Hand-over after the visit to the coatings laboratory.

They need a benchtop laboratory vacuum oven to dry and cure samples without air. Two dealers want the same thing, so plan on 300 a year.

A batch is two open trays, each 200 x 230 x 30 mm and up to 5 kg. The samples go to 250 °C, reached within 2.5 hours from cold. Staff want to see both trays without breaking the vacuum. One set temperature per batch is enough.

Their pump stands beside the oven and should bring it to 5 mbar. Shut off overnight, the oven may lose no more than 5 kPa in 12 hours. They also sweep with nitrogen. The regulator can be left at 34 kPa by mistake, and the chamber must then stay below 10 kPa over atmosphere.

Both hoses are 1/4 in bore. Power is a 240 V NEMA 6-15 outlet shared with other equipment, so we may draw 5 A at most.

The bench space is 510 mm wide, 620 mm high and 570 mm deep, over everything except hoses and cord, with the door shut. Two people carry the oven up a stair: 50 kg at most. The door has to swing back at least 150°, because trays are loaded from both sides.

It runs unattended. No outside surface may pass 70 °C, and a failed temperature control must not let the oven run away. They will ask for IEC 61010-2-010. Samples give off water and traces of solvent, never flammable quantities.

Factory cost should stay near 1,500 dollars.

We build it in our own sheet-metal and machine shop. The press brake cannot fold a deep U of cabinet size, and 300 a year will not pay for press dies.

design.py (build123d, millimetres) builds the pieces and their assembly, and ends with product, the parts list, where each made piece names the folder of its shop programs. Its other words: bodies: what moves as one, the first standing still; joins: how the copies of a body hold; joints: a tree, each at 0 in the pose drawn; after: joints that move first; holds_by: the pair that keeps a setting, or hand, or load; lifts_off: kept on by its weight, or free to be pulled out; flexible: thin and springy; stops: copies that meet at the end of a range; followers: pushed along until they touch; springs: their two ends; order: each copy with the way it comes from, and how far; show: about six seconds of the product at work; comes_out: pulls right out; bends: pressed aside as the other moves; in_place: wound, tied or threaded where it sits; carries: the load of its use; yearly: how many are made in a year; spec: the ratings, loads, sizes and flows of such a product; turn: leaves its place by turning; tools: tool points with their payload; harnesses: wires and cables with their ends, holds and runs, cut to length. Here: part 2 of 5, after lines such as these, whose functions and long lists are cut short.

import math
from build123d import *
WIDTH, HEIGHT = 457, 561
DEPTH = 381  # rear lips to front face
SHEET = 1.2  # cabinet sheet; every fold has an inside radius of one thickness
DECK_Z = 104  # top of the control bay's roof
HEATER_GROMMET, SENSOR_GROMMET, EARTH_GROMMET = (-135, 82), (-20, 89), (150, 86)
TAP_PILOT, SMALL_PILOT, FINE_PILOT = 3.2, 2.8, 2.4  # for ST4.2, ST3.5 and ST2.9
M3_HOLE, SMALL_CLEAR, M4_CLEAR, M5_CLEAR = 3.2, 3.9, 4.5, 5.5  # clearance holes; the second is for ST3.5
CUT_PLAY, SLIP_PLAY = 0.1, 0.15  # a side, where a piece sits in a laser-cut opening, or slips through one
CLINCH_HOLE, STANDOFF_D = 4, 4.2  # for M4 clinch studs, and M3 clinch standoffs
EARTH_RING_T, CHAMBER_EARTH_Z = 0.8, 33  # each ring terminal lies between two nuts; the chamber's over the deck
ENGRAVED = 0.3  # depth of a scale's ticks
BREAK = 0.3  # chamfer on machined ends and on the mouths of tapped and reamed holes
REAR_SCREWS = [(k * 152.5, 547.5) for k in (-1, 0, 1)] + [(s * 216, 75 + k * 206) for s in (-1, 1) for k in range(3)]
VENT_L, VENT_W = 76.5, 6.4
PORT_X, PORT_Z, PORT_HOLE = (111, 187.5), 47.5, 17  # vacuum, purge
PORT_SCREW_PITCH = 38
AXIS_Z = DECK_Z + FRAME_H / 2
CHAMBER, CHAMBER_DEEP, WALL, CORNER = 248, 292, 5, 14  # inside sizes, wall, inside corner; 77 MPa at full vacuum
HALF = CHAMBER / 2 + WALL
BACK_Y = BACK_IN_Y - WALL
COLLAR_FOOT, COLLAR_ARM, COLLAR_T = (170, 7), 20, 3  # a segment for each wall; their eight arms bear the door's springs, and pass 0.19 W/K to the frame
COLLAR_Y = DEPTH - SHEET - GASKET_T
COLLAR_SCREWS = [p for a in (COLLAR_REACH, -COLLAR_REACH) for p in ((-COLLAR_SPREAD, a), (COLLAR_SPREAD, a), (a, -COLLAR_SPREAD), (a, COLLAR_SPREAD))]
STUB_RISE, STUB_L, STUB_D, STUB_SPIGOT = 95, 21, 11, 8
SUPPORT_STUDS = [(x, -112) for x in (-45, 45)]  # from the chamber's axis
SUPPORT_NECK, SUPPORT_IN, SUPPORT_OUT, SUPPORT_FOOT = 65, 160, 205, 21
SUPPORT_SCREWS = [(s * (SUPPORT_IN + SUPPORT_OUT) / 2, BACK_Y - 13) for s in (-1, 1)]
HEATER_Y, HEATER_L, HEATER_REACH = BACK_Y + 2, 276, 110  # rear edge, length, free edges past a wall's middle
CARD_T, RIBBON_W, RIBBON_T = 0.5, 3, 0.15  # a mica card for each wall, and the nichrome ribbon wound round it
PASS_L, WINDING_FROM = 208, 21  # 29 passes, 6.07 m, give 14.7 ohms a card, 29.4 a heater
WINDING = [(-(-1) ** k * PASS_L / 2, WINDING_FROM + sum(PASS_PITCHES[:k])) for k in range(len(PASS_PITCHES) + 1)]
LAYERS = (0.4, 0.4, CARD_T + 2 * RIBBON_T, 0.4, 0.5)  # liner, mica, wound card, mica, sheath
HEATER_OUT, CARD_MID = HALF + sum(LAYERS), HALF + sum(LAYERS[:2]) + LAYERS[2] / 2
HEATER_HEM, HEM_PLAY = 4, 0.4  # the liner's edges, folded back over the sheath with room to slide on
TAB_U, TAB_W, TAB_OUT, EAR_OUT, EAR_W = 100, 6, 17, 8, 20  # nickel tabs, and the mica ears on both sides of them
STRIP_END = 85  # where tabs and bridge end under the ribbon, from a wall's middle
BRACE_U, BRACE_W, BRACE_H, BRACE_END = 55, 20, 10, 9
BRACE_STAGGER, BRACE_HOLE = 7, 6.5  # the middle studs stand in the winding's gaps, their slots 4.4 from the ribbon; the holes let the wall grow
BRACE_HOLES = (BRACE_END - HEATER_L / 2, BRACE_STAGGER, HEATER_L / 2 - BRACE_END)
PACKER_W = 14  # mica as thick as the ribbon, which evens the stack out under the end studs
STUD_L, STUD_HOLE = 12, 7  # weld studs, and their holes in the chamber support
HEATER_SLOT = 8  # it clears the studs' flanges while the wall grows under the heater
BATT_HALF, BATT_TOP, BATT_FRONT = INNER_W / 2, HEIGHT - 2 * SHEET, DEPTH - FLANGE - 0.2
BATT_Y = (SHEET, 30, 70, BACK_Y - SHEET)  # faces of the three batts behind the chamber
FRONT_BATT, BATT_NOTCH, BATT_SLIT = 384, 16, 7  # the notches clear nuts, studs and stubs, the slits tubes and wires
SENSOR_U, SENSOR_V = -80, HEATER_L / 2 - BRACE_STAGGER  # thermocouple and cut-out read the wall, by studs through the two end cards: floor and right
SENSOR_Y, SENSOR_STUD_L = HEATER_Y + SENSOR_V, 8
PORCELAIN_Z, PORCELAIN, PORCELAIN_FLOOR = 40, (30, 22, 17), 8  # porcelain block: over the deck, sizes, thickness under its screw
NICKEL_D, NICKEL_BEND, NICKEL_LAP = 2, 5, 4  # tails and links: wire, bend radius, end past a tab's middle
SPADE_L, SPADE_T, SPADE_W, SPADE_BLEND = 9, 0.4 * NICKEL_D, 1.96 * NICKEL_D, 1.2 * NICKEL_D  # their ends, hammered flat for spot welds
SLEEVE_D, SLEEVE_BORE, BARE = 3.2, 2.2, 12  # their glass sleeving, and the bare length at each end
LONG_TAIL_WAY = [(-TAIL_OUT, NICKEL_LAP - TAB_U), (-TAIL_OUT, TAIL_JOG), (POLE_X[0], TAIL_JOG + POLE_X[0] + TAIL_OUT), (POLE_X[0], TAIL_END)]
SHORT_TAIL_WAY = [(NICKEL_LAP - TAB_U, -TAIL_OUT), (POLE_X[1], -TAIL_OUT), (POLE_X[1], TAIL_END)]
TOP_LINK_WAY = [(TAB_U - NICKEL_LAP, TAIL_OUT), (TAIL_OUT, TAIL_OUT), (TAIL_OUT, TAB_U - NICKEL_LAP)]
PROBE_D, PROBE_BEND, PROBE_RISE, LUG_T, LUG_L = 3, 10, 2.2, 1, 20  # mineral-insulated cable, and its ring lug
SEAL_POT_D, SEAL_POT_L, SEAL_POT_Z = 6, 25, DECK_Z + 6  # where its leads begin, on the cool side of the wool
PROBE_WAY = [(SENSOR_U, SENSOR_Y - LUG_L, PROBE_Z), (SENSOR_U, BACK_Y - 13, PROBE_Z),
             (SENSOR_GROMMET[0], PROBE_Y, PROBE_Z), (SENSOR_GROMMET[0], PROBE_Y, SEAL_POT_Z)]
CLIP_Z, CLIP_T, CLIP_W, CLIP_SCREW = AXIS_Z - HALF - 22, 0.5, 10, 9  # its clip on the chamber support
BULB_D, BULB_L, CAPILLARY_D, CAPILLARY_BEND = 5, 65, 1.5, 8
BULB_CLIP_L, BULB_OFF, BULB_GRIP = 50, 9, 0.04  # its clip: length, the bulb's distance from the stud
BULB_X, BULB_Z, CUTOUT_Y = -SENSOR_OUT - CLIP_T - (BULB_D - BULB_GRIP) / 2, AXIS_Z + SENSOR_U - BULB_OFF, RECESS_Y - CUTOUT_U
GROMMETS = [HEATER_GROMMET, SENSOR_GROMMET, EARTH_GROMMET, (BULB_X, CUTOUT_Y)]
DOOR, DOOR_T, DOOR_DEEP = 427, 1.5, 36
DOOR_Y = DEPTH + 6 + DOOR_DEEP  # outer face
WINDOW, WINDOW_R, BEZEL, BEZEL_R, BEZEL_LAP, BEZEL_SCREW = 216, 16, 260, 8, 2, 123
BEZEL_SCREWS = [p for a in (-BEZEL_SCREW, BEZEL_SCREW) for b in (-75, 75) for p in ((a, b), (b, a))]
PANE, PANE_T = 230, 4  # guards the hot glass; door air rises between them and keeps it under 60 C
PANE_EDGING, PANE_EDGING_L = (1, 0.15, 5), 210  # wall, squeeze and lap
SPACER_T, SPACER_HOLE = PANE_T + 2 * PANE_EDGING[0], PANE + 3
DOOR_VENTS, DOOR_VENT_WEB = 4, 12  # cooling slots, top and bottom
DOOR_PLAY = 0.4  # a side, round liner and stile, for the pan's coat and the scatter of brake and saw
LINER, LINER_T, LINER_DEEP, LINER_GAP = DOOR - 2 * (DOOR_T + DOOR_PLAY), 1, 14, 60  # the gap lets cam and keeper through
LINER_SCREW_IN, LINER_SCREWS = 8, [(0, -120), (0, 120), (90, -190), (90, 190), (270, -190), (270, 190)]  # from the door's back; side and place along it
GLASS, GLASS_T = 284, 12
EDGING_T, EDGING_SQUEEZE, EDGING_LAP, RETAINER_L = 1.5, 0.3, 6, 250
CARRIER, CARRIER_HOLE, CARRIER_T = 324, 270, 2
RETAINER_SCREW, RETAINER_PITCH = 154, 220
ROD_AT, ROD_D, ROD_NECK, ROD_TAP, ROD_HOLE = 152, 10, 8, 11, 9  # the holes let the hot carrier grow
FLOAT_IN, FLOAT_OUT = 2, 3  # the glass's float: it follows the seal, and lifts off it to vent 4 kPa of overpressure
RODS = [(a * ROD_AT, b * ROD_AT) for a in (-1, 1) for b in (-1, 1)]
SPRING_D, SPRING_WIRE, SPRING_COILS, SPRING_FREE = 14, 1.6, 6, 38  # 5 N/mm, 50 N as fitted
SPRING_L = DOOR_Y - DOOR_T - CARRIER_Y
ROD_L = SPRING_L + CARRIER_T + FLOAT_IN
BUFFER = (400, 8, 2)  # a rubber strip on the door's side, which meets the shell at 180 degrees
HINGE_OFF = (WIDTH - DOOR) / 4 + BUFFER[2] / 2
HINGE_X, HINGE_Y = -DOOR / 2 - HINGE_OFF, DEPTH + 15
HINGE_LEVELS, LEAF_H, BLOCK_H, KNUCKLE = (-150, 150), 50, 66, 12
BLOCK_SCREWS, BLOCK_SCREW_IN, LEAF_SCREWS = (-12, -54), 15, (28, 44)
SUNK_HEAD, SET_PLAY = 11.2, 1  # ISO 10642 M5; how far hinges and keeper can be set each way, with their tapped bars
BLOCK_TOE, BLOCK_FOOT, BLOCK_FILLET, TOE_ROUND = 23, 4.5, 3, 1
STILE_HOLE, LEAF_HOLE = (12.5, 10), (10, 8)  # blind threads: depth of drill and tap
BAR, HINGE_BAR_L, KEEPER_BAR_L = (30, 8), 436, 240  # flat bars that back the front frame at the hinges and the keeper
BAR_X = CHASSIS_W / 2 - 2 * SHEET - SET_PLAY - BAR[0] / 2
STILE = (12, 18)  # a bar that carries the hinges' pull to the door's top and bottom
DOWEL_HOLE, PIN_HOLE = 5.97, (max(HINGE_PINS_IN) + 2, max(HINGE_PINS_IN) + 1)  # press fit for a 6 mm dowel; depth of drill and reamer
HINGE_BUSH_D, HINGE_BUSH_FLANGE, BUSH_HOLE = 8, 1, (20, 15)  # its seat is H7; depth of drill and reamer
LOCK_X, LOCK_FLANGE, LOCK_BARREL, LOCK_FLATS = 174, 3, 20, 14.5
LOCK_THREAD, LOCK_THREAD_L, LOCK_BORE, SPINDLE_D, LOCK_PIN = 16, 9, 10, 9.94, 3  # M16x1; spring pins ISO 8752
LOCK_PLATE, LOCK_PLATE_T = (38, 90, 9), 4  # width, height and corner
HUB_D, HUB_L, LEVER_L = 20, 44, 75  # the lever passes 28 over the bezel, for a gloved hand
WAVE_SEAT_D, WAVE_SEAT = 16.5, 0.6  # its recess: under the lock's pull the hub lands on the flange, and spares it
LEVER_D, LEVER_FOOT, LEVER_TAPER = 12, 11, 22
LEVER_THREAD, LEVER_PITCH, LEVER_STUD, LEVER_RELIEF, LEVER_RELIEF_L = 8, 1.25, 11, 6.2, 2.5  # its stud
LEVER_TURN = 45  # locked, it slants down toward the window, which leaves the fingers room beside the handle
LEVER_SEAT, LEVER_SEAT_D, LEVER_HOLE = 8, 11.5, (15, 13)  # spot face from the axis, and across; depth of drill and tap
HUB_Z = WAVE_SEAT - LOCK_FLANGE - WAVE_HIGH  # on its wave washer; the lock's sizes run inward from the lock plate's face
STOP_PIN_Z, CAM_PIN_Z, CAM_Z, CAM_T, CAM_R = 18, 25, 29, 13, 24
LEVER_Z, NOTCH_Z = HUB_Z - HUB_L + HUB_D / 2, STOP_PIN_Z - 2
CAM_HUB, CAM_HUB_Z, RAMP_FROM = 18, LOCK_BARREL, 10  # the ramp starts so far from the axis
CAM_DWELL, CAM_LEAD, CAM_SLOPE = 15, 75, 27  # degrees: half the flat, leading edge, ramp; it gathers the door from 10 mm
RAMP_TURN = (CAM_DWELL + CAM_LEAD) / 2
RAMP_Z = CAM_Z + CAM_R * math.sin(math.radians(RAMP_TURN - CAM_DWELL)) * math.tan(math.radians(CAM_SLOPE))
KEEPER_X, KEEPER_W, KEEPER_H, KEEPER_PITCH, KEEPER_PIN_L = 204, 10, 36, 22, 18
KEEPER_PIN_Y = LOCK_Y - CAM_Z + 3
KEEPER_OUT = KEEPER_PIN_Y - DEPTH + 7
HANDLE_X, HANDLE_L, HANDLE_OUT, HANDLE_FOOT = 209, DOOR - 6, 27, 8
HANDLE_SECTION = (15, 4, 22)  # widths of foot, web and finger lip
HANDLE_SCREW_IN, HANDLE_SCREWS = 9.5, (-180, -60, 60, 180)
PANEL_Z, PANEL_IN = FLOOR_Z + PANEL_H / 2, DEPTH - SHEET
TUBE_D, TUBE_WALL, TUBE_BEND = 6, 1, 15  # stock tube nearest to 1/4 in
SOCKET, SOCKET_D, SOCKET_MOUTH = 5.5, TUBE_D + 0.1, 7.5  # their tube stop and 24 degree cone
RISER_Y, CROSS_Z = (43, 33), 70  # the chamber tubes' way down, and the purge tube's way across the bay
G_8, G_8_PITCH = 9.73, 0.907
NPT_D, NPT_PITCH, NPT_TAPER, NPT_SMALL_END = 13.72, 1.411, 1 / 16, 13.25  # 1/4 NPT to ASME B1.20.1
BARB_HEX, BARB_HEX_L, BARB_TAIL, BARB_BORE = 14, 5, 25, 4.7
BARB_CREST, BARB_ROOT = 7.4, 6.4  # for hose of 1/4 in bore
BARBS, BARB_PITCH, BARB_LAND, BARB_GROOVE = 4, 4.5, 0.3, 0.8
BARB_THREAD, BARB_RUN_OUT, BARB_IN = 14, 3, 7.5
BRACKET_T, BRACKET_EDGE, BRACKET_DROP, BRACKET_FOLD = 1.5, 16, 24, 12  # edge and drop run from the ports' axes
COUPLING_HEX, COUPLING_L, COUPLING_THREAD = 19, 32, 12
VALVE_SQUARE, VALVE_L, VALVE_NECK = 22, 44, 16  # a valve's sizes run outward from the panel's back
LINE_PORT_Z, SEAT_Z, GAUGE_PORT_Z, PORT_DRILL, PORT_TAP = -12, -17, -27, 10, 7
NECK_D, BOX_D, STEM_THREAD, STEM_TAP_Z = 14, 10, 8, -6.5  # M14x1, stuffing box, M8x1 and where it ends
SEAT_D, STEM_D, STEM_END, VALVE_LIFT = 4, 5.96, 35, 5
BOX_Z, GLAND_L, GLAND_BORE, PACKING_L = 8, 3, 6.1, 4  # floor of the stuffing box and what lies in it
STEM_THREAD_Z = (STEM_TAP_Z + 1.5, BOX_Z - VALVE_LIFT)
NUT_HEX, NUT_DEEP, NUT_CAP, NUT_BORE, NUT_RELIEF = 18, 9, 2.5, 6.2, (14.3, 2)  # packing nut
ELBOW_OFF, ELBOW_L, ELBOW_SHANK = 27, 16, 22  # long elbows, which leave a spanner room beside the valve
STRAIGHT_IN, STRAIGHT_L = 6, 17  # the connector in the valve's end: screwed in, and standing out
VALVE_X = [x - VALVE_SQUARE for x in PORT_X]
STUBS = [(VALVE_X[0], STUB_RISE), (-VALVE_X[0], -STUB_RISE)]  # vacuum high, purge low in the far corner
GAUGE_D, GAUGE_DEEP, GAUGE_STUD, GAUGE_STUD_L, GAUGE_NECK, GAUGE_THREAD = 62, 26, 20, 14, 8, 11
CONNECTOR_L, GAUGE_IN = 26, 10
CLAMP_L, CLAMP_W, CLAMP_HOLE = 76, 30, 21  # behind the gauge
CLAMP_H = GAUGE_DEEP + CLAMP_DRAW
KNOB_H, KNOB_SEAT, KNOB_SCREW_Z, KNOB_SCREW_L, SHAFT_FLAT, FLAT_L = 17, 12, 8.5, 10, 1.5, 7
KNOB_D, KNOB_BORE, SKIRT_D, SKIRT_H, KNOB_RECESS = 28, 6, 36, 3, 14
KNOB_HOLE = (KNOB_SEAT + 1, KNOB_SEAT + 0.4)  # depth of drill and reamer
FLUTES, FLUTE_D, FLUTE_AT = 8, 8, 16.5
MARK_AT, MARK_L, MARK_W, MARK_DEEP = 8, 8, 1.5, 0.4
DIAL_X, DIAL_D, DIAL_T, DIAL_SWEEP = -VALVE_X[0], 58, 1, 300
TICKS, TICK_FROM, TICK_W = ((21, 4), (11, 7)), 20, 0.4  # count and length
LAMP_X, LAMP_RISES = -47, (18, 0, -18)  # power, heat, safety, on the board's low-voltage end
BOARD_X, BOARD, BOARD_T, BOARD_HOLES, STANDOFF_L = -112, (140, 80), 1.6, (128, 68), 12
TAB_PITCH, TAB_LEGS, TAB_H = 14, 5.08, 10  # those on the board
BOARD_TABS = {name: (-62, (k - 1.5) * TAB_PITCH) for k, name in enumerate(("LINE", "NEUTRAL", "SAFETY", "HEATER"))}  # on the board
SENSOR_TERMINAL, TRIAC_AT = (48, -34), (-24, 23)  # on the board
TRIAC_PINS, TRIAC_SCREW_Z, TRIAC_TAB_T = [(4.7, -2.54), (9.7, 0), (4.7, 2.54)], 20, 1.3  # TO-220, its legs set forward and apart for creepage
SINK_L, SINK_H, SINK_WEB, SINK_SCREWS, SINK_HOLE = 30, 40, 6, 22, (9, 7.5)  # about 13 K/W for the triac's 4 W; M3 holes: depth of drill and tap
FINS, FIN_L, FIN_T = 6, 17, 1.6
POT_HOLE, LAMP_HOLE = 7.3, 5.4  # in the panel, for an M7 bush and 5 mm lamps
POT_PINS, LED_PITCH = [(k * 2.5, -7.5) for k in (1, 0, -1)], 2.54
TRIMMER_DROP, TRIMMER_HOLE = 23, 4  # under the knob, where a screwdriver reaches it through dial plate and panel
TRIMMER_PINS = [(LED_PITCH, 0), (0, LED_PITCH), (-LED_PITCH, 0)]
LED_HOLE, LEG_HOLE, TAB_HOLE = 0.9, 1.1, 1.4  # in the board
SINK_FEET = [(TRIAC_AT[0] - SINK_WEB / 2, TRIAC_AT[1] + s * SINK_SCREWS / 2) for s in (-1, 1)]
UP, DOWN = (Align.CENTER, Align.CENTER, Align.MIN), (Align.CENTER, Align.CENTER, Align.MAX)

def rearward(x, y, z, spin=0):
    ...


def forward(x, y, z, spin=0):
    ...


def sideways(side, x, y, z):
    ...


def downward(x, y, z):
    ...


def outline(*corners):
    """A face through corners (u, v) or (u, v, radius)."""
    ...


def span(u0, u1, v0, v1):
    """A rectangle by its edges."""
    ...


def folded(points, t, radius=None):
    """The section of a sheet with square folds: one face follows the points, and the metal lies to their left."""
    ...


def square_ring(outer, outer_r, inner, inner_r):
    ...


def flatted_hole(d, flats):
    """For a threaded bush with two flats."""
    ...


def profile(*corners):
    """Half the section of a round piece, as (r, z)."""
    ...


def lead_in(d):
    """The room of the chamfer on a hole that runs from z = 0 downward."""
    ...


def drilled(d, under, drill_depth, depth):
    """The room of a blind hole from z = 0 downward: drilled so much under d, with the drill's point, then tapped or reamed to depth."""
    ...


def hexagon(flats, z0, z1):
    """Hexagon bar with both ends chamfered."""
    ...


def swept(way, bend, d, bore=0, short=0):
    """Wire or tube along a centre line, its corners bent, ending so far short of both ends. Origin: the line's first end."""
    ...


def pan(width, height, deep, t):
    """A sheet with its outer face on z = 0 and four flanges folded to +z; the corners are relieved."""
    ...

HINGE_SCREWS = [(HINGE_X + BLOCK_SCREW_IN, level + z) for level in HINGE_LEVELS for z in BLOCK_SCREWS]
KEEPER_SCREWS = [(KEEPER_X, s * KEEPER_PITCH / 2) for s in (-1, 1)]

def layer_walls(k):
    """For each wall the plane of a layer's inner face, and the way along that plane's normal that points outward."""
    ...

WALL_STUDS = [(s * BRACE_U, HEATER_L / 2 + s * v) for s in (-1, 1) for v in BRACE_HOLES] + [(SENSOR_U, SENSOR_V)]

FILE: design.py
def stud_slots(studs=WALL_STUDS):
    """They let a heater pass over the studs of both its walls at once."""
    with BuildSketch() as slots:
        with Locations((-STUD_L / 2, 0)), Locations(*studs):
            SlotCenterToCenter(STUD_L, HEATER_SLOT)
    return slots.sketch


def heater_layer(k, ears=False):
    t, under = LAYERS[k], sum(LAYERS[:k])
    out = HALF + under + t
    with BuildPart() as layer:
        extrude(folded([(out, -HEATER_REACH), (out, out), (-HEATER_REACH, out)], t, CORNER + WALL + under), HEATER_L)
        for plane, outward in layer_walls(k):
            extrude(plane * stud_slots(), outward * t, mode=Mode.SUBTRACT)
            if ears:
                extrude(plane * span(-HEATER_REACH, EAR_W - HEATER_REACH, -EAR_OUT, 0), outward * t)
    return layer.part


def make_heater_liner():
    """Lies on the chamber; its hems close round the stack."""
    r = (sum(LAYERS) + HEM_PLAY + LAYERS[0]) / 2
    with BuildPart() as liner:
        add(heater_layer(0))
        with BuildSketch():
            with Locations((-HEATER_REACH, HALF + r)):
                Circle(r)
                Circle(r - LAYERS[0], mode=Mode.SUBTRACT)
                Rectangle(2 * r, 3 * r, align=(Align.MIN, Align.CENTER), mode=Mode.SUBTRACT)
            add(span(-HEATER_REACH, HEATER_HEM - HEATER_REACH, HEATER_OUT + HEM_PLAY, HALF + 2 * r))
            mirror(about=Plane((0, 0, 0), z_dir=(1, -1, 0)))
        extrude(amount=HEATER_L, dir=(0, 0, 1))
    return liner.part


def make_inner_mica():
    return heater_layer(1, ears=True)


def tab_outline():
    """An L, whose foot keys it in the card against a pull."""
    near, far = (WINDING[0][1] + s * TAB_W / 2 for s in (-1, 1))
    outer, inner = (s * TAB_W / 2 - TAB_U for s in (-1, 1))
    return outline((outer, -TAB_OUT, 1), (inner, -TAB_OUT, 1), (inner, near, 1), (-STRIP_END, near, 1), (-STRIP_END, far, 1), (outer, far, 1))


def make_winding_card():
    """Notches space the ribbon; tab and bridge lie flush in it. Origin: the middle of its rear edge."""
    with BuildPart() as card:
        with BuildSketch():
            add(span(-HEATER_REACH, HEATER_REACH, 0, HEATER_L))
            add(stud_slots(), mode=Mode.SUBTRACT)
            with Locations(*[(math.copysign(HEATER_REACH, u), v) for u, v in WINDING[1:-1]]):
                Rectangle(2 * HEATER_REACH - PASS_L, RIBBON_W + 4 * CUT_PLAY, mode=Mode.SUBTRACT)
            offset(tab_outline(), CUT_PLAY, mode=Mode.SUBTRACT)
            with Locations((STRIP_END - CUT_PLAY, WINDING[-1][1])):
                Rectangle(HEATER_REACH, TAB_W + 2 * CUT_PLAY, align=(Align.MIN, Align.CENTER), mode=Mode.SUBTRACT)
        extrude(amount=CARD_T / 2, both=True)
    return card.part


def make_mica_packer():
    with BuildPart() as packer:
        Box(2 * HEATER_REACH, PACKER_W, RIBBON_T, align=UP)
        extrude(stud_slots([(-BRACE_U, 0), (BRACE_U, 0)]), RIBBON_T, mode=Mode.SUBTRACT)
    return packer.part


def make_heater_tab():
    """Origin: that of its card."""
    with BuildPart() as tab:
        extrude(tab_outline(), CARD_T / 2, both=True)
    return tab.part


def make_heater_element():
    """Bought ribbon, wound from the tab to the bridge. Origin: that of its card."""
    half = RIBBON_W / 2
    with BuildPart() as element:
        for first, side in enumerate((1, -1)):  # the passes on each face
            with BuildSketch(Plane.XY.offset(side * CARD_T / 2)):
                for (u0, v0), (u1, v1) in zip(WINDING[first::2], WINDING[first + 1::2]):
                    add(outline((u0, v0 - half), (u1, v1 - half), (u1, v1 + half), (u0, v0 + half)))
            extrude(amount=side * RIBBON_T)
        with BuildPart(mode=Mode.PRIVATE) as turn:
            revolve(Plane.YZ * span(-half, half, CARD_T / 2, CARD_T / 2 + RIBBON_T), Axis.Y, 180)
        with Locations(*[Pos(u, v) * Rot(0, 0, 0 if u > 0 else 180) for u, v in WINDING[1:-1]]):
            add(turn.part)
    return element.part


def make_heater_bridge():
    """Joins a heater's two windings round the corner."""
    out = CARD_MID + CARD_T / 2
    section = folded([(out, STRIP_END), (out, out), (STRIP_END, out)], CARD_T, CORNER + out - CARD_T - CHAMBER / 2)
    with BuildPart() as bridge:
        extrude(Plane.XY.offset(WINDING[-1][1]) * section, TAB_W / 2, both=True)
    return bridge.part


def make_outer_mica():
    return heater_layer(3, ears=True)


def make_heater_sheath():
    return heater_layer(4)


def make_heater_brace():
    half = BRACE_W / 2
    with BuildPart() as brace:
        extrude(Plane.XZ * folded([(-half, BRACE_H), (-half, 0), (half, 0), (half, BRACE_H)], SHEET), HEATER_L / 2, both=True)
        with Locations(*[(0, v) for v in BRACE_HOLES]):
            Hole(BRACE_HOLE / 2)
    return brace.part


def nickel_wire(way, both=False):
    """Its first end is hammered flat, or both are. Origin: the first end."""
    first, second, before, last = (Vector(way[k]) - Vector(way[0]) for k in (0, 1, -2, -1))
    ends = [Plane(first, x_dir=(0, 0, 1), z_dir=second)] + [Plane(last, x_dir=(0, 0, 1), z_dir=before - last)] * both
    with BuildPart() as wire:
        add(swept(way, NICKEL_BEND, NICKEL_D))
        for end in ends:
            with Locations(end):
                Cylinder(NICKEL_D, SPADE_L + SPADE_BLEND, align=UP, mode=Mode.SUBTRACT)
            with BuildSketch(end.offset(SPADE_L)) as spade:
                Rectangle(SPADE_W, SPADE_T)
            with BuildSketch(end.offset(SPADE_L + SPADE_BLEND)):
                Circle(NICKEL_D / 2)
            loft()
            extrude(spade.sketch, -SPADE_L)
    return wire.part


def make_long_tail():
    return nickel_wire(LONG_TAIL_WAY)


def make_short_tail():
    return nickel_wire(SHORT_TAIL_WAY)


def make_top_link():
    return nickel_wire(TOP_LINK_WAY, both=True)


def sleeving(way, d=SLEEVE_D, bore=SLEEVE_BORE):
    return swept(way, NICKEL_BEND, d, bore, BARE)


def make_sensor_clip():
    """Origin: on the support, under the thermocouple's cable."""
    r = PROBE_D / 2
    with BuildPart() as clip:
        extrude(Plane.XZ * folded([(-2 * PROBE_D, PROBE_D), (r, PROBE_D), (r, 0), (CLIP_SCREW + CLIP_W / 2, 0)], CLIP_T), CLIP_W / 2, both=True)
        with Locations((CLIP_SCREW, 0)):
            Hole(M3_HOLE / 2)
    return clip.part


def make_bulb_clip():
    """A leaf whose edge is curled three quarters round the cut-out's bulb. Origin: under its hole."""
    r = (BULB_D - BULB_GRIP) / 2 + CLIP_T
    with BuildPart() as clip:
        with BuildSketch(Plane.XZ):
            with Locations((BULB_OFF, r)):
                Circle(r)
                Circle(r - CLIP_T, mode=Mode.SUBTRACT)
                Rectangle(2 * r, 2 * r, align=(Align.MAX, Align.MAX), mode=Mode.SUBTRACT)
            add(span(-CLIP_W / 2, BULB_OFF, 0, CLIP_T))
        extrude(amount=BULB_CLIP_L / 2, both=True)
        Hole(M3_HOLE / 2)
    return clip.part


# ---- Insulation, bought cut to size and drawn as packed, with the braces pressed in. Origin: on the chamber's axis, at the cabinet's rear.
def packed_room():
    """The cabinet's section above the deck."""
    floor, top = DECK_Z - AXIS_Z, BATT_TOP - AXIS_Z
    return outline((-BATT_HALF, floor), (BATT_HALF, floor), (BATT_HALF, top, 3), (-BATT_HALF, top, 3))


def batt(section, rear=BACK_Y, front=BATT_FRONT):
    reach, over_hem = HEATER_OUT + BRACE_H + 0.5, HEATER_OUT + HEM_PLAY + LAYERS[0]
    hem, over_studs = HEATER_REACH - HEATER_HEM - 0.5, HALF + SENSOR_STUD_L + 2
    with BuildPart() as wool:
        extrude(Plane.XZ.offset(-rear) * section, rear - front)
        with BuildSketch(Plane.XZ):
            with PolarLocations(BRACE_U, 4):
                Rectangle(BRACE_W + 1, 2 * reach)
            with PolarLocations(0, 2):  # hems
                add(span(hem, over_hem, hem, over_hem))
        extrude(amount=-DEPTH, mode=Mode.SUBTRACT)
        extrude(Plane.XZ * span(-over_studs, 0, SENSOR_U - BULB_OFF - 6, SENSOR_U + 6), -DEPTH, mode=Mode.SUBTRACT)  # the cut-out's bulb
        extrude(Plane.XZ.offset(-CUTOUT_Y) * span(-over_studs, -HEATER_OUT, -HEIGHT, SENSOR_U), BATT_SLIT / 2, both=True, mode=Mode.SUBTRACT)  # its capillary
        extrude(Plane.XZ * span(SENSOR_U - 6, SENSOR_U + 6, -over_studs, 0), -DEPTH, mode=Mode.SUBTRACT)  # thermocouple
        with Locations(*[(x, y, DECK_Z - AXIS_Z) for x, y in GROMMETS]):
            Cylinder(BATT_NOTCH / 2, SEAL_POT_Z + SEAL_POT_L - DECK_Z, align=UP, mode=Mode.SUBTRACT)
    return wool.part


def make_front_insulation():
    """A ring behind the collar, notched for its nuts."""
    with BuildPart() as wool:
        add(batt(square_ring(FRONT_BATT, 5, 2 * HEATER_OUT, CORNER + WALL + sum(LAYERS)), BATT_FRONT, COLLAR_Y - COLLAR_T))
        with BuildSketch(Plane.XZ):
            with Locations(*COLLAR_SCREWS):
                Circle(BATT_NOTCH / 2)
        extrude(amount=-DEPTH, mode=Mode.SUBTRACT)
    return wool.part


def make_top_insulation():
    return batt(span(-HEATER_OUT, HEATER_OUT, HEATER_OUT, HEIGHT - SHEET - AXIS_Z))


def make_bottom_insulation():
    with BuildPart() as wool:
        add(batt(span(-HEATER_OUT, HEATER_OUT, DECK_Z - AXIS_Z, -HEATER_OUT)))
        with Locations(SENSOR_GROMMET):  # it slides up past the thermocouple's seal pot
            Hole(BATT_SLIT / 2, AXIS_Z)
    return wool.part


def make_left_insulation():
    return batt(packed_room() - span(-WIDTH, HEATER_OUT, -HEIGHT, HEIGHT))


def make_right_insulation():
    return batt(packed_room() - span(-HEATER_OUT, WIDTH, -HEIGHT, HEIGHT))


def rear_batt(k):
    with BuildPart() as wool:
        extrude(Plane.XZ.offset(-BATT_Y[k]) * packed_room(), BATT_Y[k] - BATT_Y[k + 1])
    return wool.part


def tube_slits():
    with BuildSketch() as slits:
        with Locations(*STUBS):
            Circle(BATT_NOTCH / 2)
            Rectangle(BATT_SLIT, HEIGHT, align=(Align.CENTER, Align.MAX))
    return slits.sketch


def make_back_insulation():
    """Lies on the back wall and its support, and shuts their heat off from the deck. Wires and nuts are pressed into its face."""
    floor, face = DECK_Z - AXIS_Z, Plane.XZ.offset(-BATT_Y[3])
    probe = [(x, z - AXIS_Z) for x, _, z in PROBE_WAY[1:]]
    with BuildPart() as wool:
        add(rear_batt(2))
        with BuildSketch(face):
            for way in (LONG_TAIL_WAY, SHORT_TAIL_WAY, TOP_LINK_WAY[:2], TOP_LINK_WAY[:0:-1], probe):
                for a, b in zip(way, way[1:]):
                    SlotCenterPoint((Vector(a) + Vector(b)) / 2, b, BATT_SLIT)
                with Locations(*way[:2]):
                    Circle(BATT_NOTCH / 2)
            with Locations(*SUPPORT_STUDS):
                Circle(BATT_NOTCH / 2)
            with Locations((SENSOR_GROMMET[0] + CLIP_SCREW / 2, CLIP_Z - AXIS_Z)):
                SlotCenterToCenter(CLIP_SCREW, BATT_NOTCH)
        extrude(amount=TAB_OUT - 2 * SHEET, mode=Mode.SUBTRACT)
        with BuildSketch(face):
            add(tube_slits())
            for x, wide, high in ((HEATER_GROMMET[0], PORCELAIN[0], PORCELAIN_Z + PORCELAIN[1] / 2), (EARTH_GROMMET[0], BATT_NOTCH, CHAMBER_EARTH_Z + BATT_SLIT),
                                  (SENSOR_GROMMET[0], BATT_NOTCH, BATT_SLIT), *[(x, SUPPORT_OUT - SUPPORT_IN + BATT_SLIT, BATT_SLIT) for x, _ in SUPPORT_SCREWS]):
                add(span(x - wide / 2, x + wide / 2, floor, floor + high))
        extrude(amount=BACK_Y, mode=Mode.SUBTRACT)
    return wool.part


def make_slit_insulation():
    with BuildPart() as wool:
        add(rear_batt(1))
        extrude(Plane.XZ * tube_slits(), -DEPTH, mode=Mode.SUBTRACT)
    return wool.part


def make_rear_insulation():
    with BuildPart() as wool:
        add(rear_batt(0))
        fillet(wool.edges().filter_by(Axis.Z).group_by(Axis.Y)[0], 2)
        with BuildSketch(Plane.XZ):
            with Locations(*[(x, z - AXIS_Z) for x, z in REAR_SCREWS]):
                Circle(2.5)
        extrude(amount=-10, mode=Mode.SUBTRACT)
    return wool.part


# ---- Door
LINER_SEATS = [Rot(0, 0, side) * sideways(1, DOOR / 2, u, 0) for side, u in LINER_SCREWS]
LEAF_LEVELS = [level + HINGE_BUSH_FLANGE + z for level in HINGE_LEVELS for z in LEAF_SCREWS]
STILE_X = (STILE[0] - DOOR) / 2 + DOOR_T


def make_door_pan():
    with BuildPart() as door:
        add(pan(DOOR, DOOR, DOOR_DEEP, DOOR_T))
        with BuildSketch():
            with Locations((LOCK_X, 0)):
                add(flatted_hole(LOCK_THREAD, LOCK_FLATS))
            RectangleRounded(WINDOW, WINDOW, WINDOW_R)
            with Locations(*RODS):
                Circle(CLINCH_HOLE / 2)
            with Locations(*BEZEL_SCREWS):
                Circle(TAP_PILOT / 2)
            with Locations(*[(HANDLE_X - HANDLE_SCREW_IN, z) for z in HANDLE_SCREWS]):
                Circle(M4_CLEAR / 2)
        extrude(amount=DOOR_T, mode=Mode.SUBTRACT)
        with BuildSketch(Plane.XZ):
            with Locations((0, DOOR_DEEP / 2)), GridLocations(VENT_L + DOOR_VENT_WEB, 0, DOOR_VENTS, 1):
                SlotOverall(VENT_L, VENT_W)
            with Locations((STILE_X, DOOR_Y - HINGE_Y)):
                Circle(M4_CLEAR / 2)
        extrude(amount=DOOR, both=True, mode=Mode.SUBTRACT)
        with BuildSketch(Plane.YZ):
            with Locations(*[(z, DOOR_Y - HINGE_Y) for z in LEAF_LEVELS]):
                Circle(M4_CLEAR / 2)
        extrude(amount=-DOOR, mode=Mode.SUBTRACT)
        with Locations((0, 0, DOOR_DEEP - LINER_SCREW_IN)), Locations(*LINER_SEATS):
            Hole(SMALL_CLEAR / 2, DOOR_T)
    return door.part


def make_door_liner():
    """Closes the door's back round the glass carrier. Its y points down."""
    notch = LEAF_SCREWS[1] - LEAF_SCREWS[0] + 12
    with BuildPart() as liner:
        add(Pos(STILE[0] / 2, 0) * pan(LINER - STILE[0], LINER, LINER_DEEP, LINER_T))
        with BuildSketch():
            RectangleRounded(CARRIER + 4, CARRIER + 4, 12)
            with Locations((LINER / 2, 0)):
                Rectangle(LINER, LINER_GAP)
            with Locations(*[(STILE[0] - LINER / 2, -level - HINGE_BUSH_FLANGE - sum(LEAF_SCREWS) / 2) for level in HINGE_LEVELS]):  # the hinges' screws
                RectangleRounded(10, notch, 2)
        extrude(amount=LINER_DEEP, mode=Mode.SUBTRACT)
        with Locations((0, 0, LINER_SCREW_IN)), Locations(*LINER_SEATS):
            Hole(SMALL_PILOT / 2, DOOR_T + DOOR_PLAY + LINER_T)
    return liner.part


def window_frame(hole, hole_r, t):
    with BuildPart() as frame:
        extrude(square_ring(BEZEL, BEZEL_R, hole, hole_r), t)
        with Locations(*BEZEL_SCREWS):
            Hole(M4_CLEAR / 2)
    return frame.part


def make_window_bezel():
    return window_frame(WINDOW - 2 * BEZEL_LAP, WINDOW_R - BEZEL_LAP, DOOR_T)


def make_bezel_spacer():
    return window_frame(SPACER_HOLE, 3, SPACER_T)


def make_door_buffer():
    with BuildPart() as strip:
        Box(*BUFFER, align=UP)
    return strip.part


def make_door_handle():
    """An extruded pull: foot, web and finger lip. Origin: the foot's outer edge, at half length."""
    foot_w, web, lip = HANDLE_SECTION
    with BuildPart() as handle:
        extrude(outline((0, 0, 0.5), (0, HANDLE_OUT, 8), (-lip, HANDLE_OUT, 1.8), (-lip, HANDLE_OUT - web, 1.8), (-web, HANDLE_OUT - web, 4),
                        (-web, HANDLE_FOOT, 2), (-foot_w, HANDLE_FOOT, 2), (-foot_w, 0, 0.5)), HANDLE_L / 2, both=True)
        with BuildSketch(Plane.XZ):
            with Locations(*[(-HANDLE_SCREW_IN, z) for z in HANDLE_SCREWS]):
                Circle(2)  # M4
        extrude(amount=-HANDLE_FOOT, mode=Mode.SUBTRACT)
    return handle.part


def pane(size, t):
    with BuildPart() as glass:
        with BuildSketch():
            RectangleRounded(size, size, 10)
        extrude(amount=t)
    return glass.part


def channel(size, t, wall, squeeze, lap, length):
    """Silicone edging on one edge of a pane, drawn free. Origin: the middle of the face that it lies on."""
    edge, high = size / 2, t + 2 * wall
    low, top = -squeeze, high + squeeze
    with BuildPart() as edging:
        extrude(Plane.XZ * outline((edge - lap, low), (edge + wall, low, wall), (edge + wall, top, wall), (edge - lap, top)), length / 2, both=True)
        extrude(Plane.XZ * span(0, edge, wall, high - wall), length / 2, both=True, mode=Mode.SUBTRACT)
    return edging.part


def make_glass_edging():
    return channel(GLASS, GLASS_T, EDGING_T, EDGING_SQUEEZE, EDGING_LAP, RETAINER_L)


def make_pane_edging():
    return channel(PANE, PANE_T, *PANE_EDGING, PANE_EDGING_L)


def make_glass_retainer():
    """A Z section over the edging, with the same origin."""
    wall, high = GLASS / 2 + EDGING_T, GLASS_T + 2 * EDGING_T
    with BuildPart() as retainer:
        extrude(Plane.XZ * folded([(CARRIER_HOLE / 2, high), (wall, high), (wall, 0), (CARRIER / 2, 0)], SHEET), RETAINER_L / 2, both=True)
        with Locations((RETAINER_SCREW, 0)), GridLocations(0, RETAINER_PITCH, 1, 2):
            Hole(M4_CLEAR / 2)
    return retainer.part


def make_glass_carrier():
    with BuildPart() as carrier:
        extrude(square_ring(CARRIER, 10, CARRIER_HOLE, 20), CARRIER_T)
        with Locations(*RODS):
            Hole(ROD_HOLE / 2)
        with PolarLocations(RETAINER_SCREW, 4), GridLocations(0, RETAINER_PITCH, 1, 2):
            Hole(M4_CLEAR / 2)
    return carrier.part

def make_guide_rod():
    """The glass carrier slides on its neck, between the shoulder and a washer."""
    with BuildPart() as rod:
        Cylinder(ROD_D / 2, SPRING_L - FLOAT_OUT, align=UP)
        Cylinder(ROD_NECK / 2, ROD_L, align=UP)
        chamfer(rod.edges().group_by(Axis.Z)[0] + rod.edges().group_by(Axis.Z)[-1], BREAK)
        Hole(1.65)
        with Locations(downward(0, 0, 0), Pos(0, 0, ROD_L)):
            Cylinder(2, ROD_TAP, align=DOWN, mode=Mode.SUBTRACT)  # M4 at both ends
            add(lead_in(4), mode=Mode.SUBTRACT)
    return rod.part


def make_glass_spring():
    """The room that its coils take as fitted."""
    with BuildPart() as spring:
        Cylinder(SPRING_D / 2, SPRING_L, align=UP)
        Hole(SPRING_D / 2 - SPRING_WIRE)
    return spring.part


def make_hinge_block():
    """Origin: on the pin's axis, at the top."""
    r, back = KNUCKLE / 2, DEPTH - HINGE_Y
    with BuildPart() as block:
        extrude(outline((-r, 0), (-r, back), (BLOCK_TOE, back), (BLOCK_TOE, back + BLOCK_FOOT, TOE_ROUND), (r, back + BLOCK_FOOT, BLOCK_FILLET), (r, 0)), -BLOCK_H)
        Cylinder(r, BLOCK_H, align=DOWN)
        add(drilled(DOWEL_HOLE, 0.2, *PIN_HOLE), mode=Mode.SUBTRACT)
        with Locations(*[forward(BLOCK_SCREW_IN, back + BLOCK_FOOT, z) for z in BLOCK_SCREWS]):
            CounterSinkHole(M5_CLEAR / 2, SUNK_HEAD / 2, counter_sink_angle=90)
    return block.part


def make_hinge_leaf():
    """Origin: on the pin's axis, at the bottom."""
    r = KNUCKLE / 2
    with BuildPart() as leaf:
        extrude(span(0, HINGE_OFF, -r, r), LEAF_H)
        Cylinder(r, LEAF_H, align=UP)
        add(downward(0, 0, 0) * drilled(HINGE_BUSH_D, 0.2, *BUSH_HOLE), mode=Mode.SUBTRACT)
        for z in LEAF_SCREWS:
            add(sideways(1, HINGE_OFF, 0, z) * drilled(4, 0.7, *LEAF_HOLE), mode=Mode.SUBTRACT)
    return leaf.part


def backing_bar(length, holes, d):
    """Its holes are tapped. Origin: its middle."""
    with BuildPart() as bar:
        Box(*BAR, length)
        with Locations(*[rearward(*hole) for hole in holes]):
            Hole(d / 2)
    return bar.part


HINGE_BAR_HOLES = [(x + BAR_X, -BAR[1] / 2, z) for x, z in HINGE_SCREWS]
KEEPER_BAR_HOLES = [(x - BAR_X, -BAR[1] / 2, z) for x, z in KEEPER_SCREWS]


def make_hinge_bar():
    return backing_bar(HINGE_BAR_L, HINGE_BAR_HOLES, 5)


def make_keeper_bar():
    return backing_bar(KEEPER_BAR_L, KEEPER_BAR_HOLES, 4)


def make_door_stile():
    """Origin: its middle."""
    with BuildPart() as stile:
        Box(*STILE, LINER)
        with Locations(*[sideways(1, STILE[0] / 2, 0, z) for z in LEAF_LEVELS]):
            Hole(M4_CLEAR / 2)
        with Locations(Pos(0, 0, LINER / 2), downward(0, 0, -LINER / 2)):
            add(drilled(4, 0.7, *STILE_HOLE), mode=Mode.SUBTRACT)
    return stile.part


def make_lock_plate():
    """Spreads the lock's pull over the door's skin."""
    with BuildPart() as plate:
        with BuildSketch():
            RectangleRounded(*LOCK_PLATE)
            add(flatted_hole(LOCK_THREAD, LOCK_FLATS), mode=Mode.SUBTRACT)
        extrude(amount=LOCK_PLATE_T)
    return plate.part


def make_lock_bush():
    """The lock's pieces share their origin: on the spindle's axis at the lock plate's face, with z inward."""
    stop, past = LOCK_PIN / 2, LOCK_THREAD / 2
    with BuildPart() as bush:
        Cylinder(LOCK_THREAD / 2, LOCK_THREAD_L, align=UP)
        chamfer(bush.edges().group_by(Axis.Z)[-1], 0.7)
        Box(LOCK_FLATS, 2 * LOCK_THREAD, LOCK_THREAD_L, align=UP, mode=Mode.INTERSECT)
        Cylinder(LOCK_THREAD / 2 - 1, LOCK_BARREL, align=UP)
        Cylinder(HUB_D / 2 + 1, LOCK_FLANGE, align=DOWN)
        chamfer(bush.edges().group_by(Axis.Z)[0], 0.6)
        Hole(LOCK_BORE / 2)
        with Locations(downward(0, 0, WAVE_SEAT - LOCK_FLANGE)):
            Cylinder(WAVE_SEAT_D / 2, WAVE_SEAT, align=UP, mode=Mode.SUBTRACT)
            add(lead_in(LOCK_BORE), mode=Mode.SUBTRACT)
        with BuildSketch(Plane.XY.offset(NOTCH_Z)):  # a quarter turn for both ends of the stop pin
            with PolarLocations(0, 2):
                add(span(-stop, past, -past, stop))
        extrude(amount=LOCK_BARREL, mode=Mode.SUBTRACT)
    return bush.part


def make_lock_spindle():
    seat = rearward(0, -LEVER_SEAT, LEVER_Z)
    with BuildPart() as spindle:
        with Locations((0, 0, HUB_Z)):
            Cylinder(HUB_D / 2, HUB_L, align=DOWN)
            Cylinder(SPINDLE_D / 2, CAM_Z + CAM_T - HUB_Z, align=UP)
        chamfer(spindle.edges().group_by(Axis.Z)[0], 1.5)
        chamfer(spindle.edges().group_by(Axis.Z)[-1], 0.5)
        with Locations((0, 0, STOP_PIN_Z), (0, 0, CAM_PIN_Z)), Locations(Rot(0, 0, LEVER_TURN)):
            Cylinder(LOCK_PIN / 2, HUB_D, rotation=(0, 90, 0), mode=Mode.SUBTRACT)
        with Locations(seat):
            Cylinder(LEVER_SEAT_D / 2, HUB_D, align=UP, mode=Mode.SUBTRACT)
        add(seat * drilled(LEVER_THREAD, LEVER_PITCH, *LEVER_HOLE), mode=Mode.SUBTRACT)
    return spindle.part


def make_lock_lever():
    """Origin: the shoulder over its M8 stud."""
    r, relief = LEVER_THREAD / 2, LEVER_RELIEF / 2
    with BuildPart() as lever:
        revolve(profile((0, -LEVER_STUD), (relief, -LEVER_STUD), (r, r - relief - LEVER_STUD), (r, -LEVER_RELIEF_L), (relief, -LEVER_RELIEF_L), (relief, 0),
                        (LEVER_FOOT / 2, 0), (LEVER_D / 2, LEVER_TAPER), (LEVER_D / 2, LEVER_L, 4), (0, LEVER_L)), Axis.Z)
    return lever.part


def make_lock_cam():
    """A sector whose thin nose passes behind the keeper pin; its ramp ends in a flat."""
    ramp = Pos(0, 0, RAMP_Z) * Rot(0, 0, RAMP_TURN) * Rot(CAM_SLOPE, 0, 0)
    rays = [(2 * CAM_R * math.cos(a), 2 * CAM_R * math.sin(a)) for a in map(math.radians, (-CAM_DWELL, CAM_LEAD))]
    with BuildPart() as cam:
        with BuildSketch(Plane.XY.offset(CAM_Z)) as blade:
            Circle(CAM_R)
            add(outline((0, 0), *rays), mode=Mode.INTERSECT)
            Circle(CAM_HUB / 2)
            corners = blade.vertices().sort_by_distance((0, 0, 0))
            fillet(corners[:2], 4.5)
            fillet(blade.vertices().sort_by_distance((0, 0, 0))[-2:], 1.5)
        extrude(amount=CAM_T)
        extrude(ramp * span(RAMP_FROM, 2 * CAM_R, -CAM_R, CAM_R), -CAM_T, mode=Mode.SUBTRACT)
        with Locations((0, 0, CAM_HUB_Z)):
            Cylinder(CAM_HUB / 2, CAM_Z - CAM_HUB_Z, align=UP)
        Hole(LOCK_BORE / 2, 2 * CAM_Z)
        add(downward(0, 0, CAM_HUB_Z) * lead_in(LOCK_BORE), mode=Mode.SUBTRACT)
        with Locations((0, 0, CAM_PIN_Z)):
            Cylinder(LOCK_PIN / 2, HUB_D, rotation=(0, 90, 0), mode=Mode.SUBTRACT)
    return cam.part


def make_keeper():
    """Origin: the middle of the face that lies on the front frame."""
    with BuildPart() as keeper:
        Box(KEEPER_W, KEEPER_H, KEEPER_OUT, align=UP)
        fillet(keeper.edges().filter_by(Axis.X).group_by(Axis.Z)[-1], 2)
        with Locations(sideways(-1, -KEEPER_W / 2, 0, KEEPER_PIN_Y - DEPTH)):
            Hole(DOWEL_HOLE / 2)
            add(lead_in(DOWEL_HOLE), mode=Mode.SUBTRACT)
        with GridLocations(0, KEEPER_PITCH, 1, 2):
            Hole(M4_CLEAR / 2)
    return keeper.part


# ---- Valves, ports and tubes
def make_valve_body():
    """Needle valve. The line port lies above the seat; chamber and gauge lie under it, so a shut valve's packing can't leak into the chamber."""
    with BuildPart() as body:
        Box(VALVE_SQUARE, VALVE_SQUARE, VALVE_L, align=DOWN)
        Cylinder(NECK_D / 2, VALVE_NECK, align=UP)
        chamfer(body.edges().group_by(Axis.Z)[-1], 0.7)
        Hole(SEAT_D / 2)
        with Locations((0, 0, VALVE_NECK)):
            for d, floor in ((BOX_D, BOX_Z), (STEM_THREAD, STEM_TAP_Z), (STEM_THREAD - 1, SEAT_Z)):  # stuffing box, M8x1, room over the seat
                Cylinder(d / 2, VALVE_NECK - floor, align=DOWN, mode=Mode.SUBTRACT)
            add(lead_in(BOX_D), mode=Mode.SUBTRACT)
        for side, z in ((-1, LINE_PORT_Z), (1, GAUGE_PORT_Z)):  # G1/8
            add(sideways(side, side * VALVE_SQUARE / 2, 0, z) * drilled(G_8, G_8_PITCH, PORT_DRILL, PORT_TAP), mode=Mode.SUBTRACT)
        add(downward(0, 0, -VALVE_L) * drilled(G_8, G_8_PITCH, PORT_DRILL, PORT_TAP), mode=Mode.SUBTRACT)
    return body.part


def make_valve_stem():
    """Drawn shut, its 60 degree cone on the seat; open, its thread's shoulder meets the lower gland ring."""
    slope, (start, shoulder) = math.tan(math.radians(60)), STEM_THREAD_Z
    r, crest, nose = STEM_D / 2, STEM_THREAD / 2, SEAT_D / 2 + 0.5
    with BuildPart() as stem:
        revolve(profile((0, SEAT_Z - 0.75 * slope), (SEAT_D / 2 - 0.75, SEAT_Z - 0.75 * slope), (nose, SEAT_Z + 0.5 * slope),
                        (nose, start), (crest - 0.7, start), (crest, start + 0.7), (crest, shoulder - BREAK), (crest - BREAK, shoulder),  # M8x1
                        (r, shoulder), (r, STEM_END - 0.5), (r - 0.5, STEM_END), (0, STEM_END)), Axis.Z)
        extrude(Plane.XY.offset(STEM_END) * span(-4, 4, SHAFT_FLAT, 4), -FLAT_L, mode=Mode.SUBTRACT)
    return stem.part


def ring(outer, bore, length):
    with BuildPart() as sleeve:
        Cylinder(outer / 2, length, align=UP)
        Hole(bore / 2)
    return sleeve.part


def make_gland_ring():
    return ring(BOX_D - 0.1, GLAND_BORE, GLAND_L)


def make_valve_packing():
    return ring(BOX_D + 0.02, STEM_D - 0.04, PACKING_L)


def make_packing_nut():
    """Origin: the inside face that bears on the gland ring."""
    with BuildPart() as nut:
        add(hexagon(NUT_HEX, -NUT_DEEP, NUT_CAP))
        Cylinder(NECK_D / 2, NUT_DEEP, align=DOWN, mode=Mode.SUBTRACT)  # M14x1
        Cylinder(NUT_RELIEF[0] / 2, NUT_RELIEF[1], align=DOWN, mode=Mode.SUBTRACT)
        add(downward(0, 0, -NUT_DEEP) * lead_in(NECK_D), mode=Mode.SUBTRACT)
        Hole(NUT_BORE / 2)
    return nut.part


def make_knob():
    """Fluted, with a skirt; the mark points to -y and the set screw enters from +y."""
    with BuildPart() as knob:
        for d, high in ((SKIRT_D, SKIRT_H), (KNOB_D, KNOB_H)):
            Cylinder(d / 2, high, align=UP)
            chamfer(knob.edges().group_by(Axis.Z)[-1], 1)
        Cylinder(KNOB_RECESS / 2, SKIRT_H, align=UP, mode=Mode.SUBTRACT)
        add(downward(0, 0, 0) * drilled(KNOB_BORE, 0.2, *KNOB_HOLE), mode=Mode.SUBTRACT)
        with Locations((0, 0, SKIRT_H)), PolarLocations(FLUTE_AT, FLUTES, 180 / FLUTES):
            Cylinder(FLUTE_D / 2, KNOB_H, align=UP, mode=Mode.SUBTRACT)
        with BuildSketch(Plane.XZ):
            with Locations((0, KNOB_SCREW_Z)):
                Circle(2)  # M4
        extrude(amount=-KNOB_D, mode=Mode.SUBTRACT)
        with BuildSketch(Plane.XY.offset(KNOB_H)):
            with Locations((0, -MARK_AT)):
                SlotOverall(MARK_L, MARK_W, rotation=90)
        extrude(amount=-MARK_DEEP, mode=Mode.SUBTRACT)
    return knob.part


def make_port_bracket():
    """Holds both couplings behind the rear panel; its hexagon holes take the spanner's torque on the barbs."""
    pitch = PORT_X[1] - PORT_X[0]
    with BuildPart() as bracket:
        extrude(Plane.YZ * folded([(-BRACKET_DROP, BRACKET_FOLD), (-BRACKET_DROP, 0), (BRACKET_EDGE, 0)], BRACKET_T), pitch / 2 + BRACKET_EDGE, both=True)
        with BuildSketch():
            with GridLocations(pitch, 0, 2, 1):
                RegularPolygon(COUPLING_HEX / 2 + CUT_PLAY, 6, major_radius=False)
            with GridLocations(PORT_SCREW_PITCH, 0, 2, 1):
                Circle(SMALL_PILOT / 2)
        extrude(amount=BRACKET_T, mode=Mode.SUBTRACT)
    return bracket.part


def npt_radius(length):
    """The pipe thread's crest, so far from its small end."""
    return (NPT_SMALL_END + NPT_TAPER * length) / 2


def make_hose_barb():
    """1/4 NPT male, with barbs for 1/4 in hose. Origin: under the hexagon."""
    tip, crest, root = BARB_HEX_L + BARB_TAIL, BARB_CREST / 2, BARB_ROOT / 2
    tooth = ((crest, 0), (root, 0), (root, BARB_GROOVE), (crest, BARB_GROOVE), (crest, BARB_GROOVE + BARB_LAND))
    teeth = [(r, tip - k * BARB_PITCH + z) for k in range(BARBS, 0, -1) for r, z in tooth[k < BARBS:]]
    small, large = npt_radius(NPT_PITCH), npt_radius(BARB_THREAD - BARB_RUN_OUT)
    with BuildPart() as barb:
        add(hexagon(BARB_HEX, 0, BARB_HEX_L))
        revolve(profile((0, BARB_HEX_L), (crest, BARB_HEX_L), *teeth, (root, tip), (0, tip)), Axis.Z)
        revolve(profile((0, -BARB_THREAD), (small - NPT_PITCH, -BARB_THREAD), (small, NPT_PITCH - BARB_THREAD), (large, -BARB_RUN_OUT), (large, BREAK), (0, BREAK)), Axis.Z)
        Hole(BARB_BORE / 2)
    return barb.part


# Mouths of the compression ends; all but the couplings' look to the rear
STUB_MOUTHS = [(x, BACK_Y - STUB_L, AXIS_Z + z) for x, z in STUBS]
VALVE_MOUTHS = [(x, PANEL_IN - VALVE_L - STRAIGHT_L, PANEL_Z) for x in VALVE_X]
LINE_MOUTHS = [(x + ELBOW_OFF, PANEL_IN + LINE_PORT_Z - ELBOW_L, PANEL_Z) for x in VALVE_X]
CONNECTOR_Y = DEPTH - GAUGE_DEEP - GAUGE_NECK - GAUGE_THREAD + GAUGE_IN
GAUGE_MOUTHS = [(VALVE_X[0] - ELBOW_OFF, PANEL_IN + GAUGE_PORT_Z - ELBOW_L, PANEL_Z), (0, CONNECTOR_Y - CONNECTOR_L, PANEL_Z)]
COUPLING_MOUTHS = [(x, COUPLING_L, PORT_Z) for x in PORT_X]


def seated(mouth, way=1):
    """Where a tube ends in that mouth's socket."""
    return mouth[0], mouth[1] + way * SOCKET, mouth[2]


# Corners of the tubes' centre lines
VACUUM_WAY = [seated(STUB_MOUTHS[0]), (STUBS[0][0], RISER_Y[0], AXIS_Z + STUB_RISE), (STUBS[0][0], RISER_Y[0], PANEL_Z), seated(VALVE_MOUTHS[0])]
PURGE_WAY = [seated(STUB_MOUTHS[1]), (STUBS[1][0], RISER_Y[1], AXIS_Z - STUB_RISE), (STUBS[1][0], RISER_Y[1], CROSS_Z), (VALVE_X[1], RISER_Y[1], CROSS_Z),
             (VALVE_X[1], 220, CROSS_Z), (VALVE_X[1], 260, PANEL_Z), seated(VALVE_MOUTHS[1])]
PORT_WAY = [seated(COUPLING_MOUTHS[0], -1), (PORT_X[0], 175, PORT_Z), (LINE_MOUTHS[0][0], 205, PANEL_Z), seated(LINE_MOUTHS[0])]
GAUGE_WAY = [seated(GAUGE_MOUTHS[0]), *[(x, 280, z) for x, _, z in GAUGE_MOUTHS], seated(GAUGE_MOUTHS[1])]


def tube(way):
    return swept(way, TUBE_BEND, TUBE_D, TUBE_D - 2 * TUBE_WALL)


def make_vacuum_tube():
    return tube(VACUUM_WAY)


def make_purge_tube():
    return tube(PURGE_WAY)


def make_port_tube():
    return tube(PORT_WAY)


def make_gauge_tube():
    return tube(GAUGE_WAY)


# ---- Controls
def make_gauge_clamp():
    """Its legs bear on the panel's back. Origin: the middle of its outer face."""
    half = CLAMP_L / 2
    with BuildPart() as clamp:
        extrude(Plane.XZ * folded([(-half, CLAMP_H), (-half, 0), (half, 0), (half, CLAMP_H)], SHEET), CLAMP_W / 2, both=True)
        Hole(CLAMP_HOLE / 2)
        with GridLocations(2 * GAUGE_STUD, 0, 2, 1):
            Hole(M4_CLEAR / 2)
    return clamp.part


def make_dial_plate():
    """Twenty divisions, every second tick long."""
    with BuildPart() as plate:
        Cylinder(DIAL_D / 2, DIAL_T, align=UP)
        Hole(POT_HOLE / 2)
        with Locations((0, -TRIMMER_DROP)):
            Hole(TRIMMER_HOLE / 2)
        with BuildSketch(Plane.XY.offset(DIAL_T)):
            for count, length in TICKS:
                with PolarLocations(TICK_FROM, count, 90 - DIAL_SWEEP / 2, DIAL_SWEEP, endpoint=True):
                    Rectangle(length, TICK_W, align=(Align.MIN, Align.CENTER))
        extrude(amount=-ENGRAVED, mode=Mode.SUBTRACT)
    return plate.part


def make_control_board():
    """Its parts face the bay, mains at -x and low voltage at +x; potentiometer, trimmer and lamps stand on the underside and face the panel."""
    with BuildPart() as board:
        with BuildSketch():
            RectangleRounded(*BOARD, 2)
        extrude(amount=BOARD_T)
        with Locations(*GridLocations(*BOARD_HOLES, 2, 2), *SINK_FEET):
            Hole(M3_HOLE / 2)
        for at, legs in (((DIAL_X - BOARD_X, 0), POT_PINS), (TRIAC_AT, TRIAC_PINS)):
            with Locations(at), Locations(*legs):
                Hole(LEG_HOLE / 2)
        with Locations(*[(LAMP_X - BOARD_X, z) for z in LAMP_RISES]), GridLocations(LED_PITCH, 0, 2, 1):
            Hole(LED_HOLE / 2)
        with Locations((DIAL_X - BOARD_X, -TRIMMER_DROP)), Locations(*TRIMMER_PINS):
            Hole(LED_HOLE / 2)
        with Locations(*BOARD_TABS.values()), GridLocations(TAB_LEGS, 0, 2, 1):
            Hole(TAB_HOLE / 2)
    return board.part


def make_heat_sink():
    """An extruded comb whose fins stand upright in the oven. Origin: on the board, under the middle of the triac's face; y points away from the board."""
    pitch = (SINK_H - FIN_T) / (FINS - 1)
    with BuildPart() as sink:
        with BuildSketch() as comb:
            add(span(-SINK_WEB - FIN_L, 0, 0, SINK_H))
            with Locations((-SINK_WEB - FIN_L, SINK_H / 2)), GridLocations(0, pitch, 1, FINS - 1):
                RectangleRounded(2 * FIN_L, pitch - FIN_T, 2, mode=Mode.SUBTRACT)
            ends = comb.vertices().group_by(Axis.X)
            fillet(ends[0] + ends[-1], 0.6)
        extrude(amount=SINK_L / 2, both=True)
        with Locations(sideways(1, 0, TRIAC_SCREW_Z, 0)):
            Hole(1.5, SINK_WEB + 2)  # M3
        for s in (-1, 1):
            add(rearward(-SINK_WEB / 2, 0, s * SINK_SCREWS / 2) * drilled(3, 0.5, *SINK_HOLE), mode=Mode.SUBTRACT)
    return sink.part
